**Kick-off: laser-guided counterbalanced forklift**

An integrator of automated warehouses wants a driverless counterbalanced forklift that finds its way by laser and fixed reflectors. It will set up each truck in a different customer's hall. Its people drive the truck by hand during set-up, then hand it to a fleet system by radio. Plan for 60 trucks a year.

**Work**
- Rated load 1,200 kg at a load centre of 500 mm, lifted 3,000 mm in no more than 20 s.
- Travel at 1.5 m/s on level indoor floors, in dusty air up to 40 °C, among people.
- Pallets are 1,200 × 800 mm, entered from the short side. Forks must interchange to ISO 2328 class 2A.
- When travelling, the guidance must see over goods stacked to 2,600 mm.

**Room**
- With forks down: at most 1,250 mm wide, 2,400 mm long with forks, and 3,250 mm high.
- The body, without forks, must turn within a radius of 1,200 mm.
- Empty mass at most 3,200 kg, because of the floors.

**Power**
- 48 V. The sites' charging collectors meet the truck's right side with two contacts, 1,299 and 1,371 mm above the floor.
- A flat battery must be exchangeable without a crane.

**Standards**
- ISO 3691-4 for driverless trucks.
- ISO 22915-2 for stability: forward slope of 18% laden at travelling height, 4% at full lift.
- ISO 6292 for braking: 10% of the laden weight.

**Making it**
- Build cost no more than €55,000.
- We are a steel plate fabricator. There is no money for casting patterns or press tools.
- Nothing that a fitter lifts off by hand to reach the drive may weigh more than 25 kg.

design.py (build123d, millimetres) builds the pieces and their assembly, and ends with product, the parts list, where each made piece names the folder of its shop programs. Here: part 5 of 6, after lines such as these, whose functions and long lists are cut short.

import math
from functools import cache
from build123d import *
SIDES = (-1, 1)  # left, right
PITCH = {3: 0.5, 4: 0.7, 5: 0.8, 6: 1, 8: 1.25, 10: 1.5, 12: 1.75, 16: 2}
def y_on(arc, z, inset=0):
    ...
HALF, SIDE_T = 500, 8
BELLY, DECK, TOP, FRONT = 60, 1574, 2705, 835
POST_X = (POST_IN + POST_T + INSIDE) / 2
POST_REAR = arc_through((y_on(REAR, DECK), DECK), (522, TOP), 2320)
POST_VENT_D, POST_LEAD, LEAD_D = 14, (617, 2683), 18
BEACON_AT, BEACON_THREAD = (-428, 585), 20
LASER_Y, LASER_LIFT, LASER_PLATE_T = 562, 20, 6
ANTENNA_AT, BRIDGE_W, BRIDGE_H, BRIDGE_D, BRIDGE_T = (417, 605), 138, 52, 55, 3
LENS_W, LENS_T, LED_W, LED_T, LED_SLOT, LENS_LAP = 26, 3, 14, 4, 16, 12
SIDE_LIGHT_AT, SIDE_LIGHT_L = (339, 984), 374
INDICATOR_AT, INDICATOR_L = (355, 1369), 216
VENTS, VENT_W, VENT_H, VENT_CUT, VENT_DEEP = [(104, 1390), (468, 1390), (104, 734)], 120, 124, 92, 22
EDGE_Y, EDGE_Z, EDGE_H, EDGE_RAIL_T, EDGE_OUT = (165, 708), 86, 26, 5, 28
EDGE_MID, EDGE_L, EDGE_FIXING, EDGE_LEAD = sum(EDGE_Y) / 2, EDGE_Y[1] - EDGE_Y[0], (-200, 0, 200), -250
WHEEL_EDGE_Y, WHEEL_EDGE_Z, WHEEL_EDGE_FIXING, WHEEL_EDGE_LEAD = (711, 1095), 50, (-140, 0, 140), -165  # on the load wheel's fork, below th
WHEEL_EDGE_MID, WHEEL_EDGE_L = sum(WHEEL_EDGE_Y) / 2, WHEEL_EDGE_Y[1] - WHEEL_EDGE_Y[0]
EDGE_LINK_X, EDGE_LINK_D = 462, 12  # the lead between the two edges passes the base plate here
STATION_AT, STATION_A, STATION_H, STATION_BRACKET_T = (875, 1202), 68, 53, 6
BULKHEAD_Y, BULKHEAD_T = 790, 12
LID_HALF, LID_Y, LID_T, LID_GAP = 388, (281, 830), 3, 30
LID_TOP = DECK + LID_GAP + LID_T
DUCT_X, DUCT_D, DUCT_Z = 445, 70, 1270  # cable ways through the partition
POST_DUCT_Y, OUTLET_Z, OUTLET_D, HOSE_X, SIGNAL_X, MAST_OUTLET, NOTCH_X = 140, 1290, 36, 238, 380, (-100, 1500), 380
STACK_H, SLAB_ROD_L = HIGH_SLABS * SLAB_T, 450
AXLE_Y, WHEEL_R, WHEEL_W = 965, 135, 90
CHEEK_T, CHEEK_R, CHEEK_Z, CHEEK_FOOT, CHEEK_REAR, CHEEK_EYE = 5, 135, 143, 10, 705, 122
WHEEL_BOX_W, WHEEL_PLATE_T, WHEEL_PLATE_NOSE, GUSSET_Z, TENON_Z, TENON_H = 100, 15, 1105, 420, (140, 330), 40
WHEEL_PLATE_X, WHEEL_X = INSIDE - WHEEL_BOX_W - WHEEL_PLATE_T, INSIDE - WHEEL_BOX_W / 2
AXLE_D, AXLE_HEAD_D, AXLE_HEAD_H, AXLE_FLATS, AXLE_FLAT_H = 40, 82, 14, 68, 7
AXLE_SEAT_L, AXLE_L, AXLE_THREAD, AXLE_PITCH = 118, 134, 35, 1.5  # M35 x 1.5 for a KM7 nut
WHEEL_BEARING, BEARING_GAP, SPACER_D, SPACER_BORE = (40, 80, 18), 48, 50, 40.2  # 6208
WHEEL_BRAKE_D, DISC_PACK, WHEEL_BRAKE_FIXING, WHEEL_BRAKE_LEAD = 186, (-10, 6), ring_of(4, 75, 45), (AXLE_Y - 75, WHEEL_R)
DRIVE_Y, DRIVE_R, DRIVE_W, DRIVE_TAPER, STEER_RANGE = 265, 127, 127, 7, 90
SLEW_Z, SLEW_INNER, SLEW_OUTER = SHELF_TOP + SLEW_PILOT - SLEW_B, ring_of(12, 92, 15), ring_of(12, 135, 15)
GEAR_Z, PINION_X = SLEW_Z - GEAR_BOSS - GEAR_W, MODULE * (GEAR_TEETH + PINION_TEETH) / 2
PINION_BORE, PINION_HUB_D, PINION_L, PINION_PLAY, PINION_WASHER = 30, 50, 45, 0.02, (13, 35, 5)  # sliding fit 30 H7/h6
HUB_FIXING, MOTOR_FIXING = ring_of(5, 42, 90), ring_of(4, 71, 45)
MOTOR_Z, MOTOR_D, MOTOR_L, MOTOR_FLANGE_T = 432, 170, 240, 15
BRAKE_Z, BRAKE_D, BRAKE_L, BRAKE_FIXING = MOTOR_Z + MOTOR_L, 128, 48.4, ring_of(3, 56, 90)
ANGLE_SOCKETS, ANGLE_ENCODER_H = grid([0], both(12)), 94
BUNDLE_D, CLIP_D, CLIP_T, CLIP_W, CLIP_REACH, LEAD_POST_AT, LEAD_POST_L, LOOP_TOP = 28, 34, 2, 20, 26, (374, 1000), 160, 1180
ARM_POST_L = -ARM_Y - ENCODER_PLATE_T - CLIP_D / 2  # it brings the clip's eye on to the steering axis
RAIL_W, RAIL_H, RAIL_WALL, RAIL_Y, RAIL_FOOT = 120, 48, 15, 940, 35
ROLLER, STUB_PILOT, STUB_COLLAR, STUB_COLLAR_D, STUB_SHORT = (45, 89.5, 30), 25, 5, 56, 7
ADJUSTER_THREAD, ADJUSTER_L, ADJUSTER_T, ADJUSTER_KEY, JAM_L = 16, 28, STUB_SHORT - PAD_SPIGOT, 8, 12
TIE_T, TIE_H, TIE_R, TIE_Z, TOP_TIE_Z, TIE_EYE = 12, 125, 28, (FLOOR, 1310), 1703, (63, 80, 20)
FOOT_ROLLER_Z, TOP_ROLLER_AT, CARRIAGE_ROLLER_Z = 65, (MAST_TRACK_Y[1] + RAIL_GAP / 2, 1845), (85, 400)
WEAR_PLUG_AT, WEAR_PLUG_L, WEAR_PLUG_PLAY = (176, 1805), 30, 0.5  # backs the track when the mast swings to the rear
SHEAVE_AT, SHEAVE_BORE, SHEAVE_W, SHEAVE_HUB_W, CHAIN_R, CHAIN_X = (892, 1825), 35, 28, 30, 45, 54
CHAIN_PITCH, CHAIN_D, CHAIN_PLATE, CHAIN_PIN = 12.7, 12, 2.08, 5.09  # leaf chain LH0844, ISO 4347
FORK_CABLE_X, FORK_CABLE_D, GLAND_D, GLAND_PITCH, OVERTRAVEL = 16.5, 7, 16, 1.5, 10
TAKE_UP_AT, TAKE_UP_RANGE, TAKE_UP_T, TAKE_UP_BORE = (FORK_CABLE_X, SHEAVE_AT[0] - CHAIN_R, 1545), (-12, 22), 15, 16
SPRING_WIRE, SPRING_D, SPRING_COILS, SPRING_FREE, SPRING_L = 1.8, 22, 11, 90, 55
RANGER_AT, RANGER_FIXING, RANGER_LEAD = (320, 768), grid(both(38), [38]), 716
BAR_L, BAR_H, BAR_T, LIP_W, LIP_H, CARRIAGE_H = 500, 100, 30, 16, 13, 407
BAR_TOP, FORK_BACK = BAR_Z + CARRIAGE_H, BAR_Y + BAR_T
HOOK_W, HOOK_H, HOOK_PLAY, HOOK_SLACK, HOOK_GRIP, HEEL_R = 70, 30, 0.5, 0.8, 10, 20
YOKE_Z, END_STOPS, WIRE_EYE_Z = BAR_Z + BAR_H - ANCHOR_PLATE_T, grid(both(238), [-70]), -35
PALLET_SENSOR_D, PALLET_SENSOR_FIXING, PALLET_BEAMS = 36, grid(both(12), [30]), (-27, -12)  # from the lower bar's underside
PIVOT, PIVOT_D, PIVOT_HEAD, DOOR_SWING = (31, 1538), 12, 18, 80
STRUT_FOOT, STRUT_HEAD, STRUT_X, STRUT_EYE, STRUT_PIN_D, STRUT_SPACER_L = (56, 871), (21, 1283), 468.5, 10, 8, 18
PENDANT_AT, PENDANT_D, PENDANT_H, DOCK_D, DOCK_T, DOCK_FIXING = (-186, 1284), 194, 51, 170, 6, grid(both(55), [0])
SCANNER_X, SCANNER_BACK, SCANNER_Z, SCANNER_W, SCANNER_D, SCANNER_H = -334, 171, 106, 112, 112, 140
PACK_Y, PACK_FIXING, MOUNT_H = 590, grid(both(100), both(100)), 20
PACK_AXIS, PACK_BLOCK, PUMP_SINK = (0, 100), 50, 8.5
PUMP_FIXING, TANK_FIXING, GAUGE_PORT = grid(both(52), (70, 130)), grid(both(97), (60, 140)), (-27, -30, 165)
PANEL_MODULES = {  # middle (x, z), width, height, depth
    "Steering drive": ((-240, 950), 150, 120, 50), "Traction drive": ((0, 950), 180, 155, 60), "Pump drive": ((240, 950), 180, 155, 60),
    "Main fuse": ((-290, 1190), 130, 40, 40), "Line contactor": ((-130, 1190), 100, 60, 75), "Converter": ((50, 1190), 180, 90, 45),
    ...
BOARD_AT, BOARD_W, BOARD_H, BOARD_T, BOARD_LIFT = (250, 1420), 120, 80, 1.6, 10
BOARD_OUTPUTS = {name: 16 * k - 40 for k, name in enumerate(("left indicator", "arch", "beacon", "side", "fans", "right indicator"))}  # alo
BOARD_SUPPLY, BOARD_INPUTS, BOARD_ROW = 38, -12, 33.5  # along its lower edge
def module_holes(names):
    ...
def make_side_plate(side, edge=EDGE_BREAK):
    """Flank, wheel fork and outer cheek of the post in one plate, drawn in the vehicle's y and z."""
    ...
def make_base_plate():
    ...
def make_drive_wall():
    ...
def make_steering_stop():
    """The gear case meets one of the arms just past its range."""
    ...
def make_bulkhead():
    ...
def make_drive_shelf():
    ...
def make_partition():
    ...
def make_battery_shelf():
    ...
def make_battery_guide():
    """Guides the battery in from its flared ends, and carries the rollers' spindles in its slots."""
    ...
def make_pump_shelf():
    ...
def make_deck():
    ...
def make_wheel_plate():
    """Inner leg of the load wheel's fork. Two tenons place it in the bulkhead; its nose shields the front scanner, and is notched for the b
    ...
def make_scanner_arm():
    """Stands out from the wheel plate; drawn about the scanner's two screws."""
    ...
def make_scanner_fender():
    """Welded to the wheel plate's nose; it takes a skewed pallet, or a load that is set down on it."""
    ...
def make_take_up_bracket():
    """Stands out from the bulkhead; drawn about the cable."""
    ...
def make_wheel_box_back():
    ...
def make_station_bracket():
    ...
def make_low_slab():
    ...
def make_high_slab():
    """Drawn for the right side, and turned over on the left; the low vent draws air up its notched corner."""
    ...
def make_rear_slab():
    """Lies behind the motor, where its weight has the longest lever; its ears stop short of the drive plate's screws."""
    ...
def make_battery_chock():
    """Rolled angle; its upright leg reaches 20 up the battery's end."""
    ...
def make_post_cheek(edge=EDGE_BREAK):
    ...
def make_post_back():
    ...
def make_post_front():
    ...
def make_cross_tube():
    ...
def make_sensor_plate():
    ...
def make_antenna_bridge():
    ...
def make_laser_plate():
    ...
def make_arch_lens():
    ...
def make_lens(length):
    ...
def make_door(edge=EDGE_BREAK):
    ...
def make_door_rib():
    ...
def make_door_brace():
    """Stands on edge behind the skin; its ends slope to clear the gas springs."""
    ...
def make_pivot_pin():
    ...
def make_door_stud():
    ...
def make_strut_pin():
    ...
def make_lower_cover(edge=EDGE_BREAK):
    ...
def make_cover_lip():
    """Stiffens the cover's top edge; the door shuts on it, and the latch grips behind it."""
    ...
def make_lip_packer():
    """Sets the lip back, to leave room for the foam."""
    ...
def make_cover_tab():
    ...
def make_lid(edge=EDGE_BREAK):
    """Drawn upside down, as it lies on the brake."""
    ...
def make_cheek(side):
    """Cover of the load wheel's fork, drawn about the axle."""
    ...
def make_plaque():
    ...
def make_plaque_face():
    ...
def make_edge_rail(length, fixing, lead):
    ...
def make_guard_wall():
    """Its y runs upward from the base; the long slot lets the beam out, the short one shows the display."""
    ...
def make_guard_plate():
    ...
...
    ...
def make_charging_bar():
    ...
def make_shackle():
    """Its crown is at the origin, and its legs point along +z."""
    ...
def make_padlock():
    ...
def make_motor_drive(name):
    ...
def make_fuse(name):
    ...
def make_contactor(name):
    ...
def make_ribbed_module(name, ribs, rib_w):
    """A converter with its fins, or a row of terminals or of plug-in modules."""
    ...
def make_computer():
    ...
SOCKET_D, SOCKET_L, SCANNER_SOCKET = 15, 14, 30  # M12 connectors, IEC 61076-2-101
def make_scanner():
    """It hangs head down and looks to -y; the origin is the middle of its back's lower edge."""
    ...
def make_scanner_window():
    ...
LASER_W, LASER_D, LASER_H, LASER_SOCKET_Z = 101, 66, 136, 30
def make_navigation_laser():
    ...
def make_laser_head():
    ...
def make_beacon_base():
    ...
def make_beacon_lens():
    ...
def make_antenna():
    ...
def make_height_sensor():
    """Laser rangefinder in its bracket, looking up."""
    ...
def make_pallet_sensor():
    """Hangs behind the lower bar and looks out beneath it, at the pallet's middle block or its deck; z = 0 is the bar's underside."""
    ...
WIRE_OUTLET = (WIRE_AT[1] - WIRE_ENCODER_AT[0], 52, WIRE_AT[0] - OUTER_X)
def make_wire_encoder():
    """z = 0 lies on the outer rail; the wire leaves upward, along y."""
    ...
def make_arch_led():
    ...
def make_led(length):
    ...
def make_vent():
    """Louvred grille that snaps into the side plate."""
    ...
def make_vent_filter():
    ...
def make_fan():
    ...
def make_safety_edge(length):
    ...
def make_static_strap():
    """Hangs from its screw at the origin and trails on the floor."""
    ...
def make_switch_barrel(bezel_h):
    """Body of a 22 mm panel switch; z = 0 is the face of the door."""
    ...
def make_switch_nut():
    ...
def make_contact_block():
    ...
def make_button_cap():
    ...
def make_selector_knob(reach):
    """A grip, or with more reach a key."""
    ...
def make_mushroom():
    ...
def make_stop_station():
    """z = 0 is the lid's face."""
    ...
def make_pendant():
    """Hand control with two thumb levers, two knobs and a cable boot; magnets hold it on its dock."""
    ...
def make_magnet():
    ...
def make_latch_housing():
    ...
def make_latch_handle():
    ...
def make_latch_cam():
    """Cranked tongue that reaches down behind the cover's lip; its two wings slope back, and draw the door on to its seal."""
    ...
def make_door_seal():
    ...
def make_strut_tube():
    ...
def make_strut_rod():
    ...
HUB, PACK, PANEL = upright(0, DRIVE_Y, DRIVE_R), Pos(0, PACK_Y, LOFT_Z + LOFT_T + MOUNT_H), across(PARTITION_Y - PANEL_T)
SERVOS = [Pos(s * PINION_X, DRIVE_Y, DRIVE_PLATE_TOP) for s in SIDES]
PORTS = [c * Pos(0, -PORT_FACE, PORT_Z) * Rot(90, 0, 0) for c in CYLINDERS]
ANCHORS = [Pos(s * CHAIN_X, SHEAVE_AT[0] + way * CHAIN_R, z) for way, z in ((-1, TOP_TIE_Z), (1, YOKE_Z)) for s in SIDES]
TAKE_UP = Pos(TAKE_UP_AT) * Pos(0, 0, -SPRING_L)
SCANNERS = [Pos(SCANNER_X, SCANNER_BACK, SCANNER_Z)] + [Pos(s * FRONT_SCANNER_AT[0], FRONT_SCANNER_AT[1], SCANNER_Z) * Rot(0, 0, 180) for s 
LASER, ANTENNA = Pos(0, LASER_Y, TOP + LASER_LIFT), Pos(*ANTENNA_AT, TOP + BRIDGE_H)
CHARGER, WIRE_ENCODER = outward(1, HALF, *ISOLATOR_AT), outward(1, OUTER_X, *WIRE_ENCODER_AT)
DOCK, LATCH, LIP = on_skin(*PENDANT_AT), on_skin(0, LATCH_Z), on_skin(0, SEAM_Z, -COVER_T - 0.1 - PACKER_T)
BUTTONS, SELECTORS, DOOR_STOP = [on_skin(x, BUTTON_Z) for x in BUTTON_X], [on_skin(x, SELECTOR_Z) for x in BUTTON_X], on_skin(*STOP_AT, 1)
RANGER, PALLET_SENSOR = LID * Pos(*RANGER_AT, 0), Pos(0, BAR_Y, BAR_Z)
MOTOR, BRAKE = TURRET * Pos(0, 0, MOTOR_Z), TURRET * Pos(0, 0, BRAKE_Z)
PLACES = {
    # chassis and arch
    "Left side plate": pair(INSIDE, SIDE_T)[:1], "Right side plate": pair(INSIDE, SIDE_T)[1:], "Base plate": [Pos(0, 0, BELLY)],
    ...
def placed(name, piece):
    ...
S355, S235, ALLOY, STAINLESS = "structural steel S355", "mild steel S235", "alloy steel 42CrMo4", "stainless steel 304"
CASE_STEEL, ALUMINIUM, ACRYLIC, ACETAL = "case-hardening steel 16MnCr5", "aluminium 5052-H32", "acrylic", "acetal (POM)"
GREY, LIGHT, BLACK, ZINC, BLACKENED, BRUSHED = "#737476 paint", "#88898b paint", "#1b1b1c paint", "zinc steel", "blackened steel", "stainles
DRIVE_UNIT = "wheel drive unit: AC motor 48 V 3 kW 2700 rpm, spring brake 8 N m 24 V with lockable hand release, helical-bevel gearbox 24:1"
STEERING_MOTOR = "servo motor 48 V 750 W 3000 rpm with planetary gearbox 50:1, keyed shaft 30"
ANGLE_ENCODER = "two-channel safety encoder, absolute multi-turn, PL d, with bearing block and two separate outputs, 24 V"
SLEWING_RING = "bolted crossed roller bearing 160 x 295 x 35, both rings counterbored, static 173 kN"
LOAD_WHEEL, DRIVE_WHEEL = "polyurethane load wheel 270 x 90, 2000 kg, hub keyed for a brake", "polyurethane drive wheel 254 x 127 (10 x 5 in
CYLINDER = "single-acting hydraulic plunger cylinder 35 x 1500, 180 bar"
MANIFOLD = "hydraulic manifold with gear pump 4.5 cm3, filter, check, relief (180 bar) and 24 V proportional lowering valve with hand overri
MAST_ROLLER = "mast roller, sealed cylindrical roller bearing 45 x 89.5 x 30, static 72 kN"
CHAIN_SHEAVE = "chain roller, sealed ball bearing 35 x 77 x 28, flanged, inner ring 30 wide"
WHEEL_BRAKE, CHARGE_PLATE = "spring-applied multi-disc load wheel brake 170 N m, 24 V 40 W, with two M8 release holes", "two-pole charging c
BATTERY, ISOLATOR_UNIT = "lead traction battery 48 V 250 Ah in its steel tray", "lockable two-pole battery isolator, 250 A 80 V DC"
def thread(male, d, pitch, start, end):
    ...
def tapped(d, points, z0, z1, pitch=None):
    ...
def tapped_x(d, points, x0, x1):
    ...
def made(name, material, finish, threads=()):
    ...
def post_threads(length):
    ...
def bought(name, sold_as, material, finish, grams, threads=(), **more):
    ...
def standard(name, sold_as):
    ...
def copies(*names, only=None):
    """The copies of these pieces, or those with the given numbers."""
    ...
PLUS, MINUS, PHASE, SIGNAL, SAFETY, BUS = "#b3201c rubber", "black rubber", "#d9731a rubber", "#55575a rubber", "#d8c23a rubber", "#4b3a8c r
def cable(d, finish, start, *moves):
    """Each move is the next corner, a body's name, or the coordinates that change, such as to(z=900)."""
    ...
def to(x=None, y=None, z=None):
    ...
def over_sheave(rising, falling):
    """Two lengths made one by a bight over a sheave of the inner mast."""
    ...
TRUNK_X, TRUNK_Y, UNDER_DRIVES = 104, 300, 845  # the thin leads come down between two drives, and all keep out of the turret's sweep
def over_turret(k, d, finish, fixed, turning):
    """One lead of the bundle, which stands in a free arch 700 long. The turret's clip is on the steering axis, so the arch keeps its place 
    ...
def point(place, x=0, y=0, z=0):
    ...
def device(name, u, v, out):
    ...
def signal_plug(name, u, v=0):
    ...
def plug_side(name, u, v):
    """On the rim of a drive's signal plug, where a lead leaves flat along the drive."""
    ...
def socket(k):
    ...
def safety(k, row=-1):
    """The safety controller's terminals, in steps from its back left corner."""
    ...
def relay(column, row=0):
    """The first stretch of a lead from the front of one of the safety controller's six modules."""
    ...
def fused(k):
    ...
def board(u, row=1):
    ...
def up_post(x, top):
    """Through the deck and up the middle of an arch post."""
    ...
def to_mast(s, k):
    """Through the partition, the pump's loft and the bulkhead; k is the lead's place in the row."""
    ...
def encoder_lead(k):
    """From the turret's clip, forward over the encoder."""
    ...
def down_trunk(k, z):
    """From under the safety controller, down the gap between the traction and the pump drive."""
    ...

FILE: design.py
def safety_cables():
    cables = []
    for s, first in zip(SIDES, (0, 1)):
        scanner, station, edge = (safety(first + 2 * k) for k in range(3))
        scanner_top, station_back = point(SCANNERS[1 + first], 0, -SCANNER_SOCKET, SCANNER_H + SOCKET_L), (s * 465, STATION_AT[0] - STATION_A / 2, STATION_AT[1])
        cables += [
            cable(7, SAFETY, scanner, *to_mast(s, -1), to(z=560), (*scanner_top[:2], 340), scanner_top),
            cable(6, SAFETY, station, *to_mast(s, 1), (station_back[0], None, OUTLET_Z - 20), to(z=STATION_AT[1]), station_back),
            cable(4, SAFETY, edge, to(z=1320), to(x=s * 420), to(y=250), to(z=900), (s * (NOTCH_X + 10), 85, 860), to(z=330), (s * 465, EDGE_MID + EDGE_LEAD, 290), to(z=EDGE_Z),
                  to(x=s * (HALF + EDGE_RAIL_T))),
            cable(4, SAFETY, (s * (HALF + EDGE_RAIL_T), EDGE_MID - EDGE_LEAD, EDGE_Z), to(x=s * EDGE_LINK_X), to(y=WHEEL_EDGE_MID + WHEEL_EDGE_LEAD, z=110), to(z=WHEEL_EDGE_Z),
                  to(x=s * (HALF + CHEEK_T + EDGE_RAIL_T))),
            cable(5, SAFETY, *relay(5 * first, 1), *to_mast(s, 3), to(z=520), (s * 350, WHEEL_BRAKE_LEAD[0], 420), to(z=WHEEL_BRAKE_LEAD[1]), to(x=s * (WHEEL_PLATE_X + WHEEL_PLATE_T))),
        ]
    wire_socket, loft_coil = point(WIRE_ENCODER, 10 - SOCKET_L, 0, 32), device("Charge return contactor", 0, 27, 30)
    return cables + [
        cable(7, SAFETY, safety(6), to(z=1308), to(x=-405), to(y=235), to(z=900), (-NOTCH_X + 8, 85, 860), to(z=335), (SCANNER_X, SCANNER_BACK - SCANNER_SOCKET, 300), to(z=SCANNER_Z + SCANNER_H + SOCKET_L)),
        *[cable(6, SAFETY, safety(10 + k), *down_trunk(2 + k, 815), to(*socket[:2], 720), socket) for k, socket in enumerate(point(SERVOS[1], *p, ANGLE_ENCODER_H) for p in ANGLE_SOCKETS)],
        over_turret(3, 6, SAFETY, [safety(9), *down_trunk(1, UNDER_DRIVES + 22), to(x=150, y=212)], encoder_lead(1)),
        cable(6, SAFETY, *relay(4, 1), *to_mast(1, -3), to(z=620), (300, 940, 440), (None, None, wire_socket[2]), to(x=wire_socket[0]), wire_socket),
        cable(1.5, BRUSHED, point(WIRE_ENCODER, *WIRE_OUTLET), to(z=BAR_TOP + WIRE_EYE_Z - 30), "carriage", to(z=BAR_TOP + WIRE_EYE_Z)),
        cable(5, SAFETY, *relay(3, 1), to(z=DUCT_Z + 22), to(x=DUCT_X + 4), to(y=440), (330, 450, 1515), (GAUGE_PORT[0], PACK_Y + GAUGE_PORT[1], None), point(PLACES["Pressure sensor"][0], z=62)),
        # outputs: the four contactors' coils, safe torque off at each drive, and the traction motor's brake
        cable(5, SAFETY, safety(8), to(z=1262), to(x=-130), to(y=340), device("Line contactor", 0, 27, 30)),
        *[cable(5, SAFETY, *relay(column), to(z=z), to(x=coil[0]), to(z=coil[2] + 22), to(y=coil[1]), coil)
          for column, z, coil in ((0, 1340, device("Return contactor", 0, 27, 25)), (5, 1335, device("Charge contactor", 0, 27, 25)))],
        cable(5, SAFETY, relay(5, 2)[0], to(y=212), to(z=DUCT_Z - 2), to(x=DUCT_X - 4), to(y=440), (330, 480, 1530), (loft_coil[0], 690, None), to(y=loft_coil[1]), loft_coil),
        cable(5, SAFETY, *relay(1), to(z=1330), to(x=-246), to(z=956), signal_plug("Steering drive", -6, 6)),
        cable(5, SAFETY, *relay(2), to(z=1320), to(y=TRUNK_Y + 2, z=1250), plug_side("Traction drive", relay(2)[0][0], 11)),
        cable(5, SAFETY, *relay(4), to(z=1330), to(x=234), to(z=1250), to(y=268, z=1200), to(z=956), signal_plug("Pump drive", -6, 6)),
        over_turret(5, 5, SAFETY, [*relay(3), *down_trunk(0, UNDER_DRIVES + 30), to(x=150, y=175)], [to(z=805), (-72, DRIVE_Y - 52, None), to(z=BRAKE_Z + 34), point(BRAKE, -52, -37, 34)]),
    ]


DOOR_LEAD_X, DOOR_LEAD_PITCH = 400, 7.5  # where the leads leave the hinge's axis for the door, and their spacing about it


def door_cables():
    """They run along the hinge's axis, so that the door only twists them. The pendant's 2 m of spare lead, coiled behind the door, are left out"""
    rear = lambda place: point(place, 5, 13, -50)
    ends = ((6, SAFETY, 1, rear(DOOR_STOP)), (7, SIGNAL, 0, rear(BUTTONS[1])), (7, SIGNAL, -1, point(SELECTORS[1], -5, -13, -50)), (7, SIGNAL, 0, point(DOCK, z=DOCK_T)))
    cables = [cable(d, colour, safety(11 - k, 1), to(z=PIVOT[1]), to(y=PIVOT[0] + lane * DOOR_LEAD_PITCH), "door", to(x=math.copysign(DOOR_LEAD_X, end[0])), to(z=1450 - 12 * k),
                    to(y=90 + 8 * (k == 2)), to(x=end[0]), to(z=end[2]), end) for k, (d, colour, lane, end) in enumerate(ends)]
    links = [cable(4, SIGNAL, point(row[1], 5 * s, v, -50), to(y=72), to(x=row[1 + s].position.X - 5 * s), point(row[1 + s], -5 * s, v, -50))
             for row, v in ((BUTTONS, -13), (SELECTORS, 13)) for s in SIDES]
    return cables + [{**link, "through": [["door", *p[1:]] for p in link["through"]]} for link in links]


def signal_cables():
    sensor = point(PALLET_SENSOR, 0, -PALLET_SENSOR_D - SOCKET_L)
    return [
        cable(6, BUS, socket(0), to(z=1312), to(x=-385), to(y=200, z=1460), *up_post(-400, 2600), (-400, 575, 2660), (-385, *POST_LEAD), to(x=0), to(z=TOP + LASER_LIFT + LASER_PLATE_T + LASER_SOCKET_Z)),
        cable(5, MINUS, socket(5), to(z=1300), to(y=225), to(x=405), to(y=200, z=1460), *up_post(ANTENNA_AT[0], 2600), (*ANTENNA_AT, 2680), point(ANTENNA, z=-14)),
        cable(5, SIGNAL, socket(4), to(z=1297), to(y=288), to(x=DUCT_X), to(y=440), (RANGER_AT[0], RANGER_LEAD, 1510), to(z=LID_TOP + 35), to(y=RANGER_AT[1] - 28)),
        over_sheave(cable(FORK_CABLE_D, MINUS, socket(1), to(z=1295), to(x=-DUCT_X), to(y=440), (-420, 470, 1480), (-330, 560, 1500), (MAST_OUTLET[0], 720, MAST_OUTLET[1]),
                          to(y=TAKE_UP_AT[1]), to(z=1350), to(x=FORK_CABLE_X), "take-up", point(TAKE_UP, z=-30), point(TAKE_UP, z=SPRING_L), "frame", to(z=TOP_TIE_Z + 40)),
                    cable(FORK_CABLE_D, MINUS, (FORK_CABLE_X, SHEAVE_AT[0] + CHAIN_R, 420), to(z=140), (0, None, sensor[2]), sensor)),
        over_turret(4, 6, SIGNAL, [plug_side("Traction drive", 26, -5), to(x=TRUNK_X - 8), to(z=UNDER_DRIVES + 14), to(x=140, y=226), to(x=320, y=214, z=UNDER_DRIVES + 60)], encoder_lead(0)),
        cable(6, BUS, socket(2), to(z=1290), to(y=260), to(z=950), signal_plug("Steering drive", -15)),
        cable(6, BUS, signal_plug("Steering drive", 15), to(y=280), to(x=-150), to(x=-90, y=TRUNK_Y + 2), plug_side("Traction drive", -26, 0)),
        cable(6, BUS, plug_side("Traction drive", 26, 5), to(x=60), to(x=100, y=284), to(x=140), to(x=180, y=TRUNK_Y + 2), plug_side("Pump drive", -26, 5)),
        cable(6, BUS, device("Vehicle computer", 94, 30, 30), device("Safety controller", -69, 30, 30)),
        cable(7, SIGNAL, socket(3), to(z=1312), (-125, board(0)[1] + 4, 1330), to(x=board(BOARD_INPUTS, -1)[0], y=board(0)[1]), board(BOARD_INPUTS, -1)),
        cable(5, SIGNAL, fused(7), to(z=1300), to(x=board(BOARD_SUPPLY, -1)[0], y=board(0)[1], z=1350), board(BOARD_SUPPLY, -1)),
        cable(5, SIGNAL, device("Terminal strip", -40, -22.5, 20), device("Standby supply", 40, 40, 20)),
        cable(5, SIGNAL, device("Standby supply", -25, 40, 30), to(z=1400), device("Safety controller", 69, -20, 30)),
        cable(5, SIGNAL, fused(0), to(z=1246), to(x=-110), to(z=1390), device("Vehicle computer", 94, -30, 20)),
        *[cable(5, SIGNAL, signal_plug("Pump drive", u), to(y=265 - u), to(x=DUCT_X + 14 + u), to(z=DUCT_Z + 6), to(y=450), *way)
          for u, way in ((0, [(330, 480, 1490), (15, PACK_Y - 30, None), point(PACK, 15, -30, 225)]), (9, [(400, PACK_Y, 1333), point(PACK, 320, 0, 100)]))],
    ]


def light_cables():
    out = lambda name, s, z: [board(BOARD_OUTPUTS[name] + 2.5 * s), to(z=z)]
    cables = [cable(4, SIGNAL, *out("beacon", 0, 1545), to(y=250), to(x=BEACON_AT[0] - 15), *up_post(BEACON_AT[0] - 15, 2600), (*BEACON_AT, 2655), to(z=TOP + 10))]
    for s, hand in zip(SIDES, ("left", "right")):
        strip = lambda z, inset: (s * POST_X, y_on(POST_REAR, z, inset), z)
        cables += [
            cable(4, SIGNAL, *out("arch", s, 1530), to(y=270), to(x=s * (POST_X + 8)), *up_post(s * (POST_X + 8), 0), strip(1825, 30), strip(1835, LED_T)),
            cable(4, SIGNAL, *out("side", s, 1500), to(y=SIDE_LIGHT_AT[0] - 32), to(x=s * 478), to(z=1200), to(y=SIDE_LIGHT_AT[0], z=1140), to(x=s * (HALF - LED_T))),
            cable(4, SIGNAL, *out(f"{hand} indicator", 0, 1488), to(y=322), to(x=s * 440), to(x=s * 470, y=INDICATOR_AT[0], z=1450), to(x=s * (HALF - LED_T))),
            cable(3, SIGNAL, *out("fans", s, 1512), to(y=290), to(x=s * 466), to(y=VENTS[0][0] + 25), to(z=VENTS[0][1] + 40)),
        ]
    return cables


def hoses_and_chains():
    hoses = [cable(13, MINUS, point(PACK, 20 * s, 85, 100), to(y=725), (s * HOSE_X, None, OUTLET_Z), to(y=end[1]), end)
             for s, end in zip(SIDES, (point(port, 0, BANJO_STUB, BANJO_W - 8) for port in PORTS))]
    length = lambda anchor, a, b: cable(CHAIN_D, BLACKENED, point(anchor, z=CHAIN_END + a), point(anchor, z=CHAIN_END + b))
    return hoses + [over_sheave(length(fixed, 0, 8), length(moving, 8, 0)) for fixed, moving in zip(ANCHORS[:2], ANCHORS[2:])]


if __name__ == "__main__":
    assembly = Compound(children=[
        *placed("Left side plate", make_side_plate(-1)),  # Left side plate
        *placed("Right side plate", make_side_plate(1)),  # Right side plate
        *placed("Base plate", make_base_plate()),  # Base plate
        *placed("Drive wall", make_drive_wall()),  # Drive wall
        *placed("Steering stop", make_steering_stop()),  # Steering stop
        *placed("Bulkhead", make_bulkhead()),  # Bulkhead
        *placed("Drive shelf", make_drive_shelf()),  # Drive shelf
        *placed("Partition", make_partition()),  # Partition
        *placed("Battery shelf", make_battery_shelf()),  # Battery shelf
        *placed("Battery guide", make_battery_guide()),  # Battery guide
        *placed("Pump shelf", make_pump_shelf()),  # Pump shelf
        *placed("Deck", make_deck()),  # Deck
        *placed("Wheel plate", make_wheel_plate()),  # Wheel plate
        *placed("Wheel box back", make_wheel_box_back()),  # Wheel box back
        *placed("Scanner arm", make_scanner_arm()),  # Scanner arm
        *placed("Scanner fender", make_scanner_fender()),  # Scanner fender
        *placed("Take-up bracket", make_take_up_bracket()),  # Take-up bracket
        *placed("Station bracket", make_station_bracket()),  # Station bracket
        *placed("Post cheek", make_post_cheek()),  # Post cheek
        *placed("Post back", make_post_back()),  # Post back
        *placed("Post front", make_post_front()),  # Post front
        *placed("Sensor plate", make_sensor_plate()),  # Sensor plate
        *placed("Cross tube", make_cross_tube()),  # Cross tube
        *placed("Antenna bridge", make_antenna_bridge()),  # Antenna bridge
        *placed("Low counterweight", make_low_slab()),  # Low counterweight
        *placed("High counterweight", make_high_slab()),  # High counterweight
        *placed("Rear counterweight", make_rear_slab()),  # Rear counterweight
        *placed("Counterweight screw", make_socket_screw(16, 300)),  # Counterweight screw
        *placed("Counterweight rod", make_threaded_rod(16, SLAB_ROD_L)),  # Counterweight rod
        *placed("Counterweight washer", make_sleeve(17, 30, 3)),  # Counterweight washer
        *placed("Counterweight nut", make_nut(16, 24, 14.8)),  # Counterweight nut
        *placed("Load wheel", make_load_wheel()),  # Load wheel
        *placed("Load tyre", make_tyre(WHEEL_R, WHEEL_W)),  # Load tyre
        *placed("Wheel bearing outer", make_outer_ring(*WHEEL_BEARING, 1)),  # Wheel bearing outer
        *placed("Wheel bearing inner", make_inner_ring(AXLE_D, WHEEL_BEARING[2])),  # Wheel bearing inner
        *placed("Bearing spacer", make_spacer(BEARING_GAP)),  # Bearing spacer
        *placed("Wheel brake", make_wheel_brake()),  # Wheel brake
        *placed("Wheel brake discs", make_wheel_brake_discs()),  # Wheel brake discs
        *placed("Wheel brake screw", make_socket_screw(8, 30)),  # Wheel brake screw
        *placed("Axle", make_axle()),  # Axle
        *placed("Axle nut", make_lock_nut()),  # Axle nut
        *placed("Left cheek", make_cheek(-1)),  # Left cheek
        *placed("Right cheek", make_cheek(1)),  # Right cheek
        *placed("Cheek screw", make_sunk_screw(5, 12)),  # Cheek screw
        *placed("Drive plate", make_drive_plate()),  # Drive plate
        *placed("Drive plate screw", make_socket_screw(16, 45)),  # Drive plate screw
        *placed("Slewing ring outer", make_slewing_outer()),  # Slewing ring outer
        *placed("Slewing ring inner", make_slewing_inner()),  # Slewing ring inner
        *placed("Ring gear", make_ring_gear()),  # Ring gear
        *placed("Outer ring screw", make_socket_screw(10, 40)),  # Outer ring screw

        *placed("Inner ring screw", make_socket_screw(10, 70)),  # Inner ring screw
        *placed("Gear case", make_gear_case()),  # Gear case
        *placed("Layshaft", make_layshaft()),  # Layshaft
        *placed("Output shaft", make_output_shaft()),  # Output shaft
        *placed("Drive wheel", make_drive_wheel()),  # Drive wheel
        *placed("Drive tyre", make_tyre(DRIVE_R, DRIVE_W, DRIVE_TAPER)),  # Drive tyre
        *placed("Wheel screw", make_socket_screw(12, 25)),  # Wheel screw
        *placed("Traction stator", make_motor_stator()),  # Traction stator
        *placed("Traction rotor", make_motor_rotor()),  # Traction rotor
        *placed("Motor screw", make_socket_screw(8, 30)),  # Motor screw
        *placed("Brake body", make_brake_body()),  # Brake body
        *placed("Brake disc", make_brake_disc()),  # Brake disc
        *placed("Encoder plate", make_encoder_plate()),  # Encoder plate
        *placed("Brake screw", make_socket_screw(6, 70)),  # Brake screw
        *placed("Traction encoder", make_motor_encoder()),  # Traction encoder
        *placed("Encoder screw", make_socket_screw(4, 10)),  # Encoder screw
        *placed("Steering encoder", make_steering_encoder()),  # Steering encoder
        *placed("Encoder shaft", make_servo_shaft()),  # Encoder shaft
        *placed("Steering motor", make_steering_motor()),  # Steering motor
        *placed("Steering shaft", make_servo_shaft()),  # Steering shaft
        *placed("Servo screw", make_socket_screw(6, 25)),  # Servo screw
        *placed("Pinion", make_pinion()),  # Pinion
        *placed("Pinion washer", make_sleeve(*PINION_WASHER)),  # Pinion washer
        *placed("Pinion screw", make_socket_screw(12, 25)),  # Pinion screw
        *placed("Outer rail", make_outer_rail(1)),  # Outer rail
        *placed("Left outer rail", make_outer_rail(-1)),  # Left outer rail
        *placed("Inner rail", make_inner_rail()),  # Inner rail
        *placed("Mast track", make_mast_track()),  # Mast track
        *placed("Mast tie", make_tie(True)),  # Mast tie
        *placed("Top tie", make_tie(False)),  # Top tie
        *placed("Anchor plate", make_anchor_plate()),  # Anchor plate
        *placed("Cylinder lug", make_cylinder_lug()),  # Cylinder lug
        *placed("Cylinder clamp", make_cylinder_clamp()),  # Cylinder clamp
        *placed("Mast head", make_mast_head()),  # Mast head
        *placed("Head band", make_head_band()),  # Head band
        *placed("Foot tie", make_foot_tie()),  # Foot tie
        *placed("Sheave hanger", make_sheave_hanger()),  # Sheave hanger
        *placed("Sheave stub", make_sheave_stub()),  # Sheave stub
        *placed("Roller stub", make_roller_stub()),  # Roller stub
        *placed("Carriage plate", make_carriage_plate()),  # Carriage plate
        *placed("Carriage bar", make_carriage_bar()),  # Carriage bar
        *placed("Chain yoke", make_chain_yoke()),  # Chain yoke
        *placed("Mast screw", make_socket_screw(12, 25)),  # Mast screw
        *placed("Clamp screw", make_socket_screw(6, 20)),  # Clamp screw
        *placed("Cylinder barrel", make_barrel()),  # Cylinder barrel
        *placed("Plunger", make_plunger()),  # Plunger
        *placed("Barrel screw", make_socket_screw(12, 35)),  # Barrel screw
        *placed("Burst valve", make_burst_valve()),  # Burst valve
        *placed("Hose banjo", make_hose_banjo()),  # Hose banjo
        *placed("Plunger bolt", make_hex_bolt(12, 60)),  # Plunger bolt
        *placed("Chain sheave", make_chain_sheave()),  # Chain sheave
        *placed("Sheave inner ring", make_inner_ring(SHEAVE_BORE, SHEAVE_HUB_W)),  # Sheave inner ring
        *placed("Sheave clip", make_external_circlip_ring()),  # Sheave clip
        *placed("Keeper screw", make_sunk_screw(5, 12)),  # Keeper screw
        *placed("Cable sheave", make_cable_sheave()),  # Cable sheave
        *placed("Cable sheave screw", make_shoulder_screw()),  # Cable sheave screw
        *placed("Mast roller", make_outer_ring(*ROLLER, 2)),  # Mast roller
        *placed("Roller inner ring", make_inner_ring(ROLLER[0], ROLLER[2])),  # Roller inner ring
        *placed("Pad adjuster", make_pad_adjuster()),  # Pad adjuster
        *placed("Jam screw", make_set_screw(JAM_L)),  # Jam screw
        *placed("Thrust pad", make_thrust_pad()),  # Thrust pad
        *placed("Pad screw", make_sunk_screw(6, 20)),  # Pad screw
        *placed("Wear plug", make_set_screw(WEAR_PLUG_L)),  # Wear plug
        *placed("Wear plug nut", make_nut(16, 24, 8)),  # Wear plug nut
        *placed("Chain anchor", make_chain_anchor()),  # Chain anchor
        *placed("Anchor lock nut", make_nut(16, 24, 14.8)),  # Anchor lock nut
        *placed("Anchor nut", make_nut(16, 24, 14.8)),  # Anchor nut
        *placed("Lift chain", make_chain_end()),  # Lift chain
        *placed("Anchor pin", make_anchor_pin()),  # Anchor pin
        *placed("Anchor pin clip", make_clip(4, 9.3, 0.7, 3.3)),  # Anchor pin clip
        *placed("Reflector", make_reflector()),  # Reflector
        *placed("Reflector screw", make_button_screw(8, 16)),  # Reflector screw
        *placed("Height encoder", make_wire_encoder()),  # Height encoder
        *placed("Height encoder screw", make_socket_screw(6, 20)),  # Height encoder screw
        *placed("Wire eye", make_wire_eye()),  # Wire eye
        *placed("Fork", make_fork()),  # Fork
        *placed("Fork lock screw", make_socket_screw(12, 40)),  # Fork lock screw
        *placed("Fork stop screw", make_socket_screw(10, 20)),  # Fork stop screw
        *placed("Pallet sensor", make_pallet_sensor()),  # Pallet sensor
        *placed("Pallet sensor screw", make_socket_screw(5, 45)),  # Pallet sensor screw
        *placed("Cable clip", make_cable_clip()),  # Cable clip
        *placed("Cable clip screw", make_socket_screw(6, 12)),  # Cable clip screw
        *placed("Lead post", make_lead_post(LEAD_POST_L)),  # Lead post
        *placed("Arm post", make_lead_post(ARM_POST_L)),  # Arm post
        *placed("Take-up sleeve", make_take_up_sleeve()),  # Take-up sleeve
        *placed("Take-up spring", make_take_up_spring()),  # Take-up spring
        *placed("Take-up clip", make_clip(12, 23, 1.3, 10.5)),  # Take-up clip
        *placed("Cable gland", make_gland()),  # Cable gland
        *placed("Battery roller", make_battery_roller()),  # Battery roller
        *placed("Battery tray", make_battery_tray()),  # Battery tray
        *placed("Battery cells", make_battery_cells()),  # Battery cells
        *placed("Battery chock", make_battery_chock()),  # Battery chock
        *placed("Chock screw", make_socket_screw(10, 20)),  # Chock screw
        *placed("Battery plug", make_battery_plug()),  # Battery plug
        *placed("Plug screw", make_socket_screw(6, 16)),  # Plug screw
        *placed("Rubber mount", make_rubber_mount()),  # Rubber mount
        *placed("Valve block", make_valve_block()),  # Valve block
        *placed("Pump motor", make_pump_motor()),  # Pump motor
        *placed("Oil tank", make_oil_tank()),  # Oil tank
        *placed("Pump screw", make_socket_screw(8, 110)),  # Pump screw
        *placed("Tank screw", make_socket_screw(6, 20)),  # Tank screw
        *placed("Pack screw", make_socket_screw(8, 16)),  # Pack screw
        *placed("Pressure sensor", make_pressure_sensor()),  # Pressure sensor
        *placed("Isolator", make_isolator()),  # Isolator
        *placed("Isolator toggle", make_isolator_toggle()),  # Isolator toggle
        *placed("Isolator screw", make_sunk_screw(4, 16)),  # Isolator screw
        *placed("Padlock", make_padlock()),  # Padlock
        *placed("Padlock shackle", make_shackle()),  # Padlock shackle
        *placed("Charging plate", make_charging_plate()),  # Charging plate
        *placed("Charging bar", make_charging_bar()),  # Charging bar
        *placed("Charging plate screw", make_sunk_screw(4, 16)),  # Charging plate screw
        *placed("Control panel", make_control_panel()),  # Control panel
        *placed("Panel screw", make_socket_screw(8, 20)),  # Panel screw
        *placed("Pump drive", make_motor_drive("Pump drive")),  # Pump drive
        *placed("Traction drive", make_motor_drive("Traction drive")),  # Traction drive
        *placed("Steering drive", make_motor_drive("Steering drive")),  # Steering drive
        *placed("Main fuse", make_fuse("Main fuse")),  # Main fuse
        *placed("Steering fuse", make_fuse("Steering fuse")),  # Steering fuse
        *placed("Control fuse", make_fuse("Control fuse")),  # Control fuse
        *placed("Line contactor", make_contactor("Line contactor")),  # Line contactor
        *placed("Return contactor", make_contactor("Return contactor")),  # Return contactor
        *placed("Charge contactor", make_contactor("Charge contactor")),  # Charge contactor
        *placed("Charge return contactor", make_contactor("Charge return contactor")),  # Charge return contactor
        *placed("Charge fuse", make_fuse("Charge fuse")),  # Charge fuse
        *placed("Standby supply", make_ribbed_module("Standby supply", 2, 50)),  # Standby supply
        *placed("Precharge resistor", make_ribbed_module("Precharge resistor", 6, 3)),  # Precharge resistor
        *placed("Converter", make_ribbed_module("Converter", 14, 3)),  # Converter
        *placed("Terminal strip", make_ribbed_module("Terminal strip", 24, 5)),  # Terminal strip
        *placed("Vehicle computer", make_computer()),  # Vehicle computer
        *placed("Safety controller", make_ribbed_module("Safety controller", 6, 21)),  # Safety controller
        *placed("Module screw", make_socket_screw(5, 16)),  # Module screw
        *placed("Board spacer", make_sleeve(3.2, 6, BOARD_LIFT)),  # Board spacer
        *placed("Signal board", make_signal_board()),  # Signal board
        *placed("Board screw", make_socket_screw(3, 20)),  # Board screw
        *placed("Scanner", make_scanner()),  # Scanner
        *placed("Scanner window", make_scanner_window()),  # Scanner window
        *placed("Scanner stand", make_scanner_stand()),  # Scanner stand
        *placed("Rear scanner screw", make_socket_screw(6, 16)),  # Rear scanner screw
        *placed("Front scanner screw", make_socket_screw(6, 16)),  # Front scanner screw
        *placed("Guard plate", make_guard_plate()),  # Guard plate
        *placed("Guard wall", make_guard_wall()),  # Guard wall
        *placed("Guard side", make_guard_side()),  # Guard side
        *placed("Guard screw", make_socket_screw(6, 16)),  # Guard screw
        *placed("Laser plate", make_laser_plate()),  # Laser plate
        *placed("Laser spacer", make_sleeve(5.3, 12, LASER_LIFT)),  # Laser spacer
        *placed("Levelling screw", make_button_screw(5, 35)),  # Levelling screw
        *placed("Navigation laser", make_navigation_laser()),  # Navigation laser
        *placed("Laser head", make_laser_head()),  # Laser head
        *placed("Laser screw", make_socket_screw(6, 16)),  # Laser screw
        *placed("Beacon base", make_beacon_base()),  # Beacon base
        *placed("Beacon lens", make_beacon_lens()),  # Beacon lens
        *placed("Antenna", make_antenna()),  # Antenna
        *placed("Antenna nut", make_nut(16, 24, 8)),  # Antenna nut
        *placed("Height sensor", make_height_sensor()),  # Height sensor
        *placed("Height sensor screw", make_socket_screw(5, 16)),  # Height sensor screw
        *placed("Height sensor nut", make_nut(5, 8, 4.7)),  # Height sensor nut
        *placed("Duct grommet", make_grommet(DUCT_D, 10)),  # Duct grommet
        *placed("Outlet grommet", make_grommet(OUTLET_D, BULKHEAD_T + 1)),  # Outlet grommet
        *placed("Lead grommet", make_grommet(LEAD_D, 7)),  # Lead grommet
        *placed("Arch lens", make_arch_lens()),  # Arch lens
        *placed("Arch LED strip", make_arch_led()),  # Arch LED strip
        *placed("Side lens", make_lens(SIDE_LIGHT_L)),  # Side lens
        *placed("Side LED strip", make_led(SIDE_LIGHT_L)),  # Side LED strip
        *placed("Indicator lens", make_lens(INDICATOR_L)),  # Indicator lens
        *placed("Indicator LED strip", make_led(INDICATOR_L)),  # Indicator LED strip
        *placed("Stop station", make_stop_station()),  # Stop station
        *placed("Station collar", make_switch_barrel(11)),  # Station collar
        *placed("Station head", make_mushroom()),  # Station head
        *placed("Station screw", make_socket_screw(4, 14)),  # Station screw
        *placed("Vent", make_vent()),  # Vent
        *placed("Vent filter", make_vent_filter()),  # Vent filter
        *placed("Fan", make_fan()),  # Fan
        *placed("Fan screw", make_socket_screw(4, 35)),  # Fan screw
        *placed("Plaque", make_plaque()),  # Plaque
        *placed("Plaque face", make_plaque_face()),  # Plaque face
        *placed("Plaque screw", make_button_screw(3, 8)),  # Plaque screw
        *placed("Edge rail", make_edge_rail(EDGE_L, EDGE_FIXING, EDGE_LEAD)),  # Edge rail
        *placed("Safety edge", make_safety_edge(EDGE_L)),  # Safety edge
        *placed("Edge screw", make_sunk_screw(5, 12)),  # Edge screw
        *placed("Wheel edge rail", make_edge_rail(WHEEL_EDGE_L, WHEEL_EDGE_FIXING, WHEEL_EDGE_LEAD)),  # Wheel edge rail
        *placed("Wheel edge", make_safety_edge(WHEEL_EDGE_L)),  # Wheel edge
        *placed("Wheel edge screw", make_sunk_screw(5, 16)),  # Wheel edge screw
        *placed("Static strap", make_static_strap()),  # Static strap
        *placed("Strap screw", make_button_screw(6, 16)),  # Strap screw
        *placed("Lid", make_lid()),  # Lid
        *placed("Lid spacer", make_sleeve(6.4, 18, LID_GAP)),  # Lid spacer
        *placed("Lid screw", make_button_screw(6, 40)),  # Lid screw
        *placed("Lower cover", make_lower_cover()),  # Lower cover
        *placed("Lip packer", make_lip_packer()),  # Lip packer
        *placed("Cover lip", make_cover_lip()),  # Cover lip
        *placed("Cover tab", make_cover_tab()),  # Cover tab
        *placed("Door", make_door()),  # Door
        *placed("Door rib", make_door_rib()),  # Door rib
        *placed("Door brace", make_door_brace()),  # Door brace
        *placed("Door seal", make_door_seal()),  # Door seal
        *placed("High cover screw", make_socket_screw(5, 30)),  # High cover screw
        *placed("Low cover screw", make_button_screw(5, 25)),  # Low cover screw
        *placed("Door stud", make_door_stud()),  # Door stud
        *placed("Strut pin", make_strut_pin()),  # Strut pin
        *placed("Strut spacer", make_sleeve(8.2, 15, STRUT_SPACER_L)),  # Strut spacer
        *placed("Pivot pin", make_pivot_pin()),  # Pivot pin
        *placed("Pivot clip", make_clip(9, 18.5, 1.1, 7.6)),  # Pivot clip
        *placed("Gas spring tube", make_strut_tube()),  # Gas spring tube
        *placed("Gas spring rod", make_strut_rod()),  # Gas spring rod
        *placed("Gas spring clip", make_clip(6, 12.3, 0.7, 5.2)),  # Gas spring clip
        *placed("Latch housing", make_latch_housing()),  # Latch housing
        *placed("Latch handle", make_latch_handle()),  # Latch handle
        *placed("Latch cam", make_latch_cam()),  # Latch cam
        *placed("Cam washer", make_sleeve(6.4, 12, 1.6)),  # Cam washer
        *placed("Cam screw", make_socket_screw(6, 12)),  # Cam screw
        *placed("Door screw", make_button_screw(4, 6)),  # Door screw
        *placed("Pendant dock", make_pendant_dock()),  # Pendant dock
        *placed("Cable hook", make_cable_hook()),  # Cable hook
        *placed("Pendant", make_pendant()),  # Pendant
        *placed("Pendant magnet", make_magnet()),  # Pendant magnet
        *placed("Stop legend", make_sleeve(22.3, 68, 1)),  # Stop legend
        *placed("Stop collar", make_switch_barrel(11)),  # Stop collar
        *placed("Stop head", make_mushroom()),  # Stop head
        *placed("Stop nut", make_switch_nut()),  # Stop nut
        *placed("Stop contacts", make_contact_block()),  # Stop contacts
        *placed("Button bezel", make_switch_barrel(11)),  # Button bezel
        *placed("Blue cap", make_button_cap()),  # Blue cap
        *placed("Green cap", make_button_cap()),  # Green cap
        *placed("Clear cap", make_button_cap()),  # Clear cap
        *placed("Button nut", make_switch_nut()),  # Button nut
        *placed("Button contacts", make_contact_block()),  # Button contacts
        *placed("Selector bezel", make_switch_barrel(9)),  # Selector bezel
        *placed("Selector grip", make_selector_knob(26)),  # Selector grip
        *placed("Selector key", make_selector_knob(40)),  # Selector key
        *placed("Selector nut", make_switch_nut()),  # Selector nut
        *placed("Selector contacts", make_contact_block()),  # Selector contacts
    ])

    ROLLERS = [f"mast roller {k}" for k in range(1, 5)] + [f"carriage roller {k}" for k in range(1, 5)]
    HANDS = list(enumerate(("left", "right"), 1))
    SWITCHES = [("Stop collar", "Stop nut", "Stop contacts"), ("Button bezel", "Button nut", "Button contacts"), ("Selector bezel", "Selector nut", "Selector contacts")]
    SIDE_PLATES = ["Left side plate-1", "Right side plate-1"]
    OUTER_RAILS, ON_STUB = ["Left outer rail-1", "Outer rail-1"], ("Roller stub", "Roller inner ring", "Pad adjuster", "Jam screw", "Thrust pad", "Pad screw")
    STUB_HOSTS = [*copies("Inner rail"), *OUTER_RAILS, *[plate for plate in copies("Carriage plate") for _ in CARRIAGE_ROLLER_Z]]
    STUB_BODIES = ["inner mast"] * 2 + ["frame"] * 2 + ["carriage"] * 4
    PANEL_SCREWS = copies("Module screw")[:len(module_holes(PANEL_MODULES))]
    LOFT_SCREWS = copies("Module screw")[len(PANEL_SCREWS):]

    product = {
        "name": "Laser-guided counterbalanced forklift",
        "yearly": 60,
        "pieces": {
            **made("Left side plate", S355, GREY),
            **made("Right side plate", S355, GREY),
            **made("Base plate", S355, GREY),
            **made("Drive wall", S355, GREY),
            **made("Steering stop", S355, GREY),
            **made("Bulkhead", S355, GREY),
            **made("Drive shelf", S355, GREY),
            **made("Partition", S355, GREY),
            **made("Battery shelf", S355, GREY),
            **made("Battery guide", S355, GREY),
            **made("Pump shelf", S355, GREY),
            **made("Deck", S355, GREY),
            **made("Wheel plate", S355, GREY),
            **made("Wheel box back", S355, GREY),
            **made("Scanner arm", S355, GREY),
            **made("Scanner fender", S355, GREY),
            **made("Take-up bracket", S355, GREY),
            **made("Station bracket", S355, GREY),
            **made("Post cheek", S235, GREY),
            **made("Post back", S235, GREY),
            **made("Post front", S235, GREY),
            **made("Sensor plate", S235, GREY),
            **made("Cross tube", STAINLESS, BRUSHED),
            **made("Antenna bridge", STAINLESS, BRUSHED),
            **made("Low counterweight", S235, BLACK),
            **made("High counterweight", S235, BLACK),
            **made("Rear counterweight", S235, BLACK),
            **standard("Counterweight screw", "ISO4762 M16x300"),
            **bought("Counterweight rod", "double-ended stud M16 x 450, 8.8", "steel", ZINC, 600, [thread(True, 16, PITCH[16], (0, 0, z), (0, 0, z - 40)) for z in (0, 40 - SLAB_ROD_L)]),
            **standard("Counterweight washer", "ISO7089 M16"),
            **standard("Counterweight nut", "ISO4032 M16"),
            **bought("Load wheel", LOAD_WHEEL, "cast iron", "dark grey paint", 13500),
            **bought("Load tyre", LOAD_WHEEL, "polyurethane", "#202020 plastic", 2100),
            **bought("Wheel bearing outer", "ball bearing 6208-2RS, 40 x 80 x 18", "bearing steel", "ground steel", 250),
            **bought("Wheel bearing inner", "ball bearing 6208-2RS, 40 x 80 x 18", "bearing steel", "ground steel", 120),
            **made("Bearing spacer", S355, BLACKENED),
            **bought("Wheel brake", WHEEL_BRAKE, "steel and copper", ZINC, 5400, tapped(8, WHEEL_BRAKE_FIXING, -WHEEL_BOX_W / 2, 18 - WHEEL_BOX_W / 2)),
            **bought("Wheel brake discs", WHEEL_BRAKE, "steel", BLACKENED, 1500),
            **standard("Wheel brake screw", "ISO4762 M8x30"),
            **made("Axle", ALLOY, ZINC),
            **bought("Axle nut", "self-locking slotted shaft nut KM7, M35 x 1.5", "steel", ZINC, 50, tapped(AXLE_THREAD, [(0, 0)], 0, 8, AXLE_PITCH)),
            **made("Left cheek", S235, LIGHT),
            **made("Right cheek", S235, LIGHT),
            **standard("Cheek screw", "ISO10642 M5x12"),
            **made("Drive plate", S355, ZINC),
            **standard("Drive plate screw", "ISO4762 M16x45"),
            **bought("Slewing ring outer", SLEWING_RING, "bearing steel", "ground steel", 6550),
            **bought("Slewing ring inner", SLEWING_RING, "bearing steel", "ground steel", 4850),
            **made("Ring gear", ALLOY, BLACKENED),
            **standard("Outer ring screw", "ISO4762 M10x40"),
            **standard("Inner ring screw", "ISO4762 M10x70"),
            **bought("Gear case", DRIVE_UNIT, "cast iron", "#34506e paint", 25000, tapped(10, SLEW_INNER, GEAR_Z, GEAR_Z - 22) + tapped(8, MOTOR_FIXING, MOTOR_Z, MOTOR_Z - 22)),
            **bought("Layshaft", DRIVE_UNIT, "case-hardened steel", "ground steel", 3500),
            **bought("Output shaft", DRIVE_UNIT, "case-hardened steel", "ground steel", 3600, tapped(12, HUB_FIXING, HUB_X, HUB_X + 16)),
            **bought("Drive wheel", DRIVE_WHEEL, "steel", "dark grey paint", 7700),
            **bought("Drive tyre", DRIVE_WHEEL, "polyurethane", "#181818 plastic", 2700),
            **standard("Wheel screw", "ISO4762 M12x25"),
            **bought("Traction stator", DRIVE_UNIT, "aluminium, iron and copper", "aluminium", 17000, tapped(6, BRAKE_FIXING, MOTOR_L, MOTOR_L - 19)),
            **bought("Traction rotor", DRIVE_UNIT, "steel", "ground steel", 7500),
            **standard("Motor screw", "ISO4762 M8x30"),
            **bought("Brake body", DRIVE_UNIT, "steel", ZINC, 2450),
            **bought("Brake disc", DRIVE_UNIT, "steel", BLACKENED, 255),
            **made("Encoder plate", S235, ZINC),
            **standard("Brake screw", "ISO4762 M6x70"),
            **bought("Traction encoder", "safety encoder with two separate outputs, hollow shaft 20, 1024 pulses, 24 V", "aluminium", BLACK, 300),
            **standard("Encoder screw", "ISO4762 M4x10"),
            **bought("Steering encoder", ANGLE_ENCODER, "aluminium", "aluminium", 1400),
            **bought("Encoder shaft", ANGLE_ENCODER, "steel", "ground steel", 520, tapped(12, [(0, 0)], 0.5, 28)),
            **bought("Steering motor", STEERING_MOTOR, "steel and aluminium", BLACK, 7000),
            **bought("Steering shaft", STEERING_MOTOR, "steel", "ground steel", 520, tapped(12, [(0, 0)], 0.5, 28)),
            **standard("Servo screw", "ISO4762 M6x25"),
            **made("Pinion", CASE_STEEL, BLACKENED),
            **bought("Pinion washer", "hardened thick washer DIN 6340 M12, 35 x 5", "steel", ZINC, 33),
            **standard("Pinion screw", "ISO4762 M12x25"),
            **made("Outer rail", S355, BLACK),
            **made("Left outer rail", S355, BLACK),
            **made("Inner rail", S355, BLACK),
            **made("Mast track", S355, BLACK),
            **made("Mast tie", S355, BLACK),
            **made("Top tie", S355, BLACK),
            **made("Anchor plate", S355, BLACK),
            **made("Cylinder lug", S355, BLACK),
            **made("Cylinder clamp", S355, BLACK),
            **made("Mast head", S355, BLACK),
            **made("Head band", S355, BLACK),
            **made("Foot tie", S355, BLACK),
            **made("Sheave hanger", S355, BLACK),
            **made("Sheave stub", S355, ZINC),
            **made("Roller stub", S355, BLACK, tapped(ADJUSTER_THREAD, [(0, 0)], STUB_END, 2 - RAIL_WALL)),
            **made("Carriage plate", S355, BLACK),
            **made("Carriage bar", S355, BLACK),
            **made("Chain yoke", S355, BLACK),
            **standard("Mast screw", "ISO4762 M12x25"),
            **standard("Clamp screw", "ISO4762 M6x20"),
            **bought("Cylinder barrel", CYLINDER, "steel", BLACK, 7500, tapped(12, [(0, 0)], 0, 22) + [thread(False, 13.2, 1.337, (0, -PORT_FACE, PORT_Z), (0, 13 - PORT_FACE, PORT_Z))]),
            **bought("Plunger", CYLINDER, "steel, hard chromed", "chrome", 12900, tapped(12, [(0, 0)], PLUNGER_L, PLUNGER_L - 26)),
            **standard("Barrel screw", "ISO4762 M12x35"),
            **bought("Burst valve", "hose-burst valve in a banjo bolt G1/4, 250 bar", "steel", ZINC, 50, [thread(True, 13.2, 1.337, (0, 0, 0), (0, 0, -11))]),
            **bought("Hose banjo", "banjo eye G1/4 with sealing edges, 250 bar", "steel", ZINC, 75),
            **standard("Plunger bolt", "ISO4017 M12x60"),
            **bought("Chain sheave", CHAIN_SHEAVE, "bearing steel", "ground steel", 700),
            **bought("Sheave inner ring", CHAIN_SHEAVE, "bearing steel", "ground steel", 190),
            **bought("Sheave clip", "shaft circlip DIN 471 35 x 1.5, groove 33 x 1.6", "spring steel", "blackened spring steel", 4.066, flexible=True),
            **standard("Keeper screw", "ISO10642 M5x12"),
            **made("Cable sheave", ACETAL, "black plastic"),
            **bought("Cable sheave screw", "hexagon-head shoulder screw 10 x 20, M8, 8.8", "steel", BLACKENED, 27, [thread(True, 8, PITCH[8], (0, 0, 0), (0, 0, -13))]),
            **bought("Mast roller", MAST_ROLLER, "bearing steel", "ground steel", 800),
            **bought("Roller inner ring", MAST_ROLLER, "bearing steel", "ground steel", 250),
            **made("Pad adjuster", S355, ZINC, [thread(True, ADJUSTER_THREAD, PITCH[ADJUSTER_THREAD], (0, 0, -3), (0, 0, -ADJUSTER_L))]),
            **standard("Jam screw", "ISO4026 M16x12"),
            **made("Thrust pad", ACETAL, "white plastic"),
            **standard("Pad screw", "ISO10642 M6x20"),
            **bought("Wear plug", "brass set screw M16 x 30, flat point, ISO 4026", "brass", "brass", 42, [thread(True, 16, PITCH[16], (0, 0, 0), (0, 0, 2 - WEAR_PLUG_L))]),
            **standard("Wear plug nut", "ISO4035 M16"),
            **bought("Chain anchor", "anchor bolt M16 for leaf chain LH0844", "steel", ZINC, 170, [thread(True, 16, PITCH[16], (0, 0, ANCHOR_SHANK[1]), (0, 0, ANCHOR_SHANK[0]))]),
            **standard("Anchor lock nut", "ISO4032 M16"),
            **standard("Anchor nut", "ISO4032 M16"),
            **bought("Lift chain", "leaf chain LH0844, 44 kN, 139 pitches, ending in inner links; one copy for each end", "steel", BLACKENED, 32),
            **bought("Anchor pin", "anchor pin for leaf chain LH0844", "hardened steel", BLACKENED, 4),
            **standard("Anchor pin clip", "DIN6799 4"),
            **made("Reflector", S355, "#c9c9c9 paint"),
            **standard("Reflector screw", "ISO7380 M8x16"),
            **bought("Height encoder", "two-channel safety draw-wire encoder, 3.5 m, 24 V", "aluminium", "#2d3f55 paint", 550),
            **standard("Height encoder screw", "ISO4762 M6x20"),
            **bought("Wire eye", "eye bolt M6", "steel", ZINC, 24, [thread(True, 6, PITCH[6], (0, 0, 0), (0, 0, -13))]),
            **bought("Fork", "forged fork arm 80 x 40 x 950, class 2A, tested to ISO 2330, 800 kg at 500", "hardened boron steel", "#a4a4a4 paint", 35500,
                     [thread(False, 12, PITCH[12], (-LIP_W / 2, FORK_H, 0), (-LIP_W / 2, FORK_H - HOOK_H, 0))]),
            **standard("Fork lock screw", "ISO4762 M12x40"),
            **standard("Fork stop screw", "ISO4762 M10x20"),
            **bought("Pallet sensor", "photoelectric pallet sensor with background suppression, 24 V", "plastic", "#2a5caa plastic", 140),
            **standard("Pallet sensor screw", "ISO4762 M5x45"),
            **bought("Cable clip", "P-clip 28 x 20, DIN 3016, rubber-lined", "steel", ZINC, 30),
            **standard("Cable clip screw", "ISO4762 M6x12"),
            **bought("Lead post", "hexagon spacer M6 x 160, male and female", "steel", ZINC, 180, post_threads(LEAD_POST_L)),
            **bought("Arm post", "hexagon spacer M6 x 55, male and female", "steel", ZINC, 62, post_threads(ARM_POST_L)),
            **made("Take-up sleeve", S355, ZINC),
            **made("Take-up spring", STAINLESS, BRUSHED),
            **standard("Take-up clip", "DIN6799 12"),
            **standard("Cable gland", "GLAND M16"),
            **bought("Battery roller", "conveyor roller 40 x 325, spindle 12, 160 kg", "steel", ZINC, 1100),
            **bought("Battery tray", BATTERY, "steel", "#4c4d50 paint", 55000),
            **bought("Battery cells", BATTERY, "lead and acid in PP", "black plastic", 345000),
            **made("Battery chock", S355, "#4c4d50 paint"),
            **standard("Chock screw", "ISO4762 M10x20"),
            **bought("Battery plug", "battery connector DIN 43589, 160 A", "PA6", "black plastic", 600),
            **standard("Plug screw", "ISO4762 M6x16"),
            **bought("Rubber mount", "rubber mount 30 x 20, M8 stud and M8 insert", "steel and rubber", "black rubber", 45, tapped(8, [(0, 0)], MOUNT_H, MOUNT_H - 11) + [thread(True, 8, PITCH[8], (0, 0, 0), (0, 0, -10))]),
            **bought("Valve block", MANIFOLD, "aluminium", "aluminium", 9500,
                     tapped_x(6, TANK_FIXING, -PACK_BLOCK, 14 - PACK_BLOCK) + tapped(13.2, [GAUGE_PORT[:2]], GAUGE_PORT[2], GAUGE_PORT[2] - 14, 1.337)),
            **bought("Pump motor", "AC pump motor 48 V 4.5 kW 2900 rpm, S3, with encoder", "steel and copper", BLACK, 24000, tapped_x(8, PUMP_FIXING, PACK_BLOCK, PACK_BLOCK + 22)),
            **bought("Oil tank", "oil tank 6 l with seal and breather, filled", "HDPE", "#e4e0cf plastic", 5600),
            **standard("Pump screw", "ISO4762 M8x110"),
            **standard("Tank screw", "ISO4762 M6x20"),
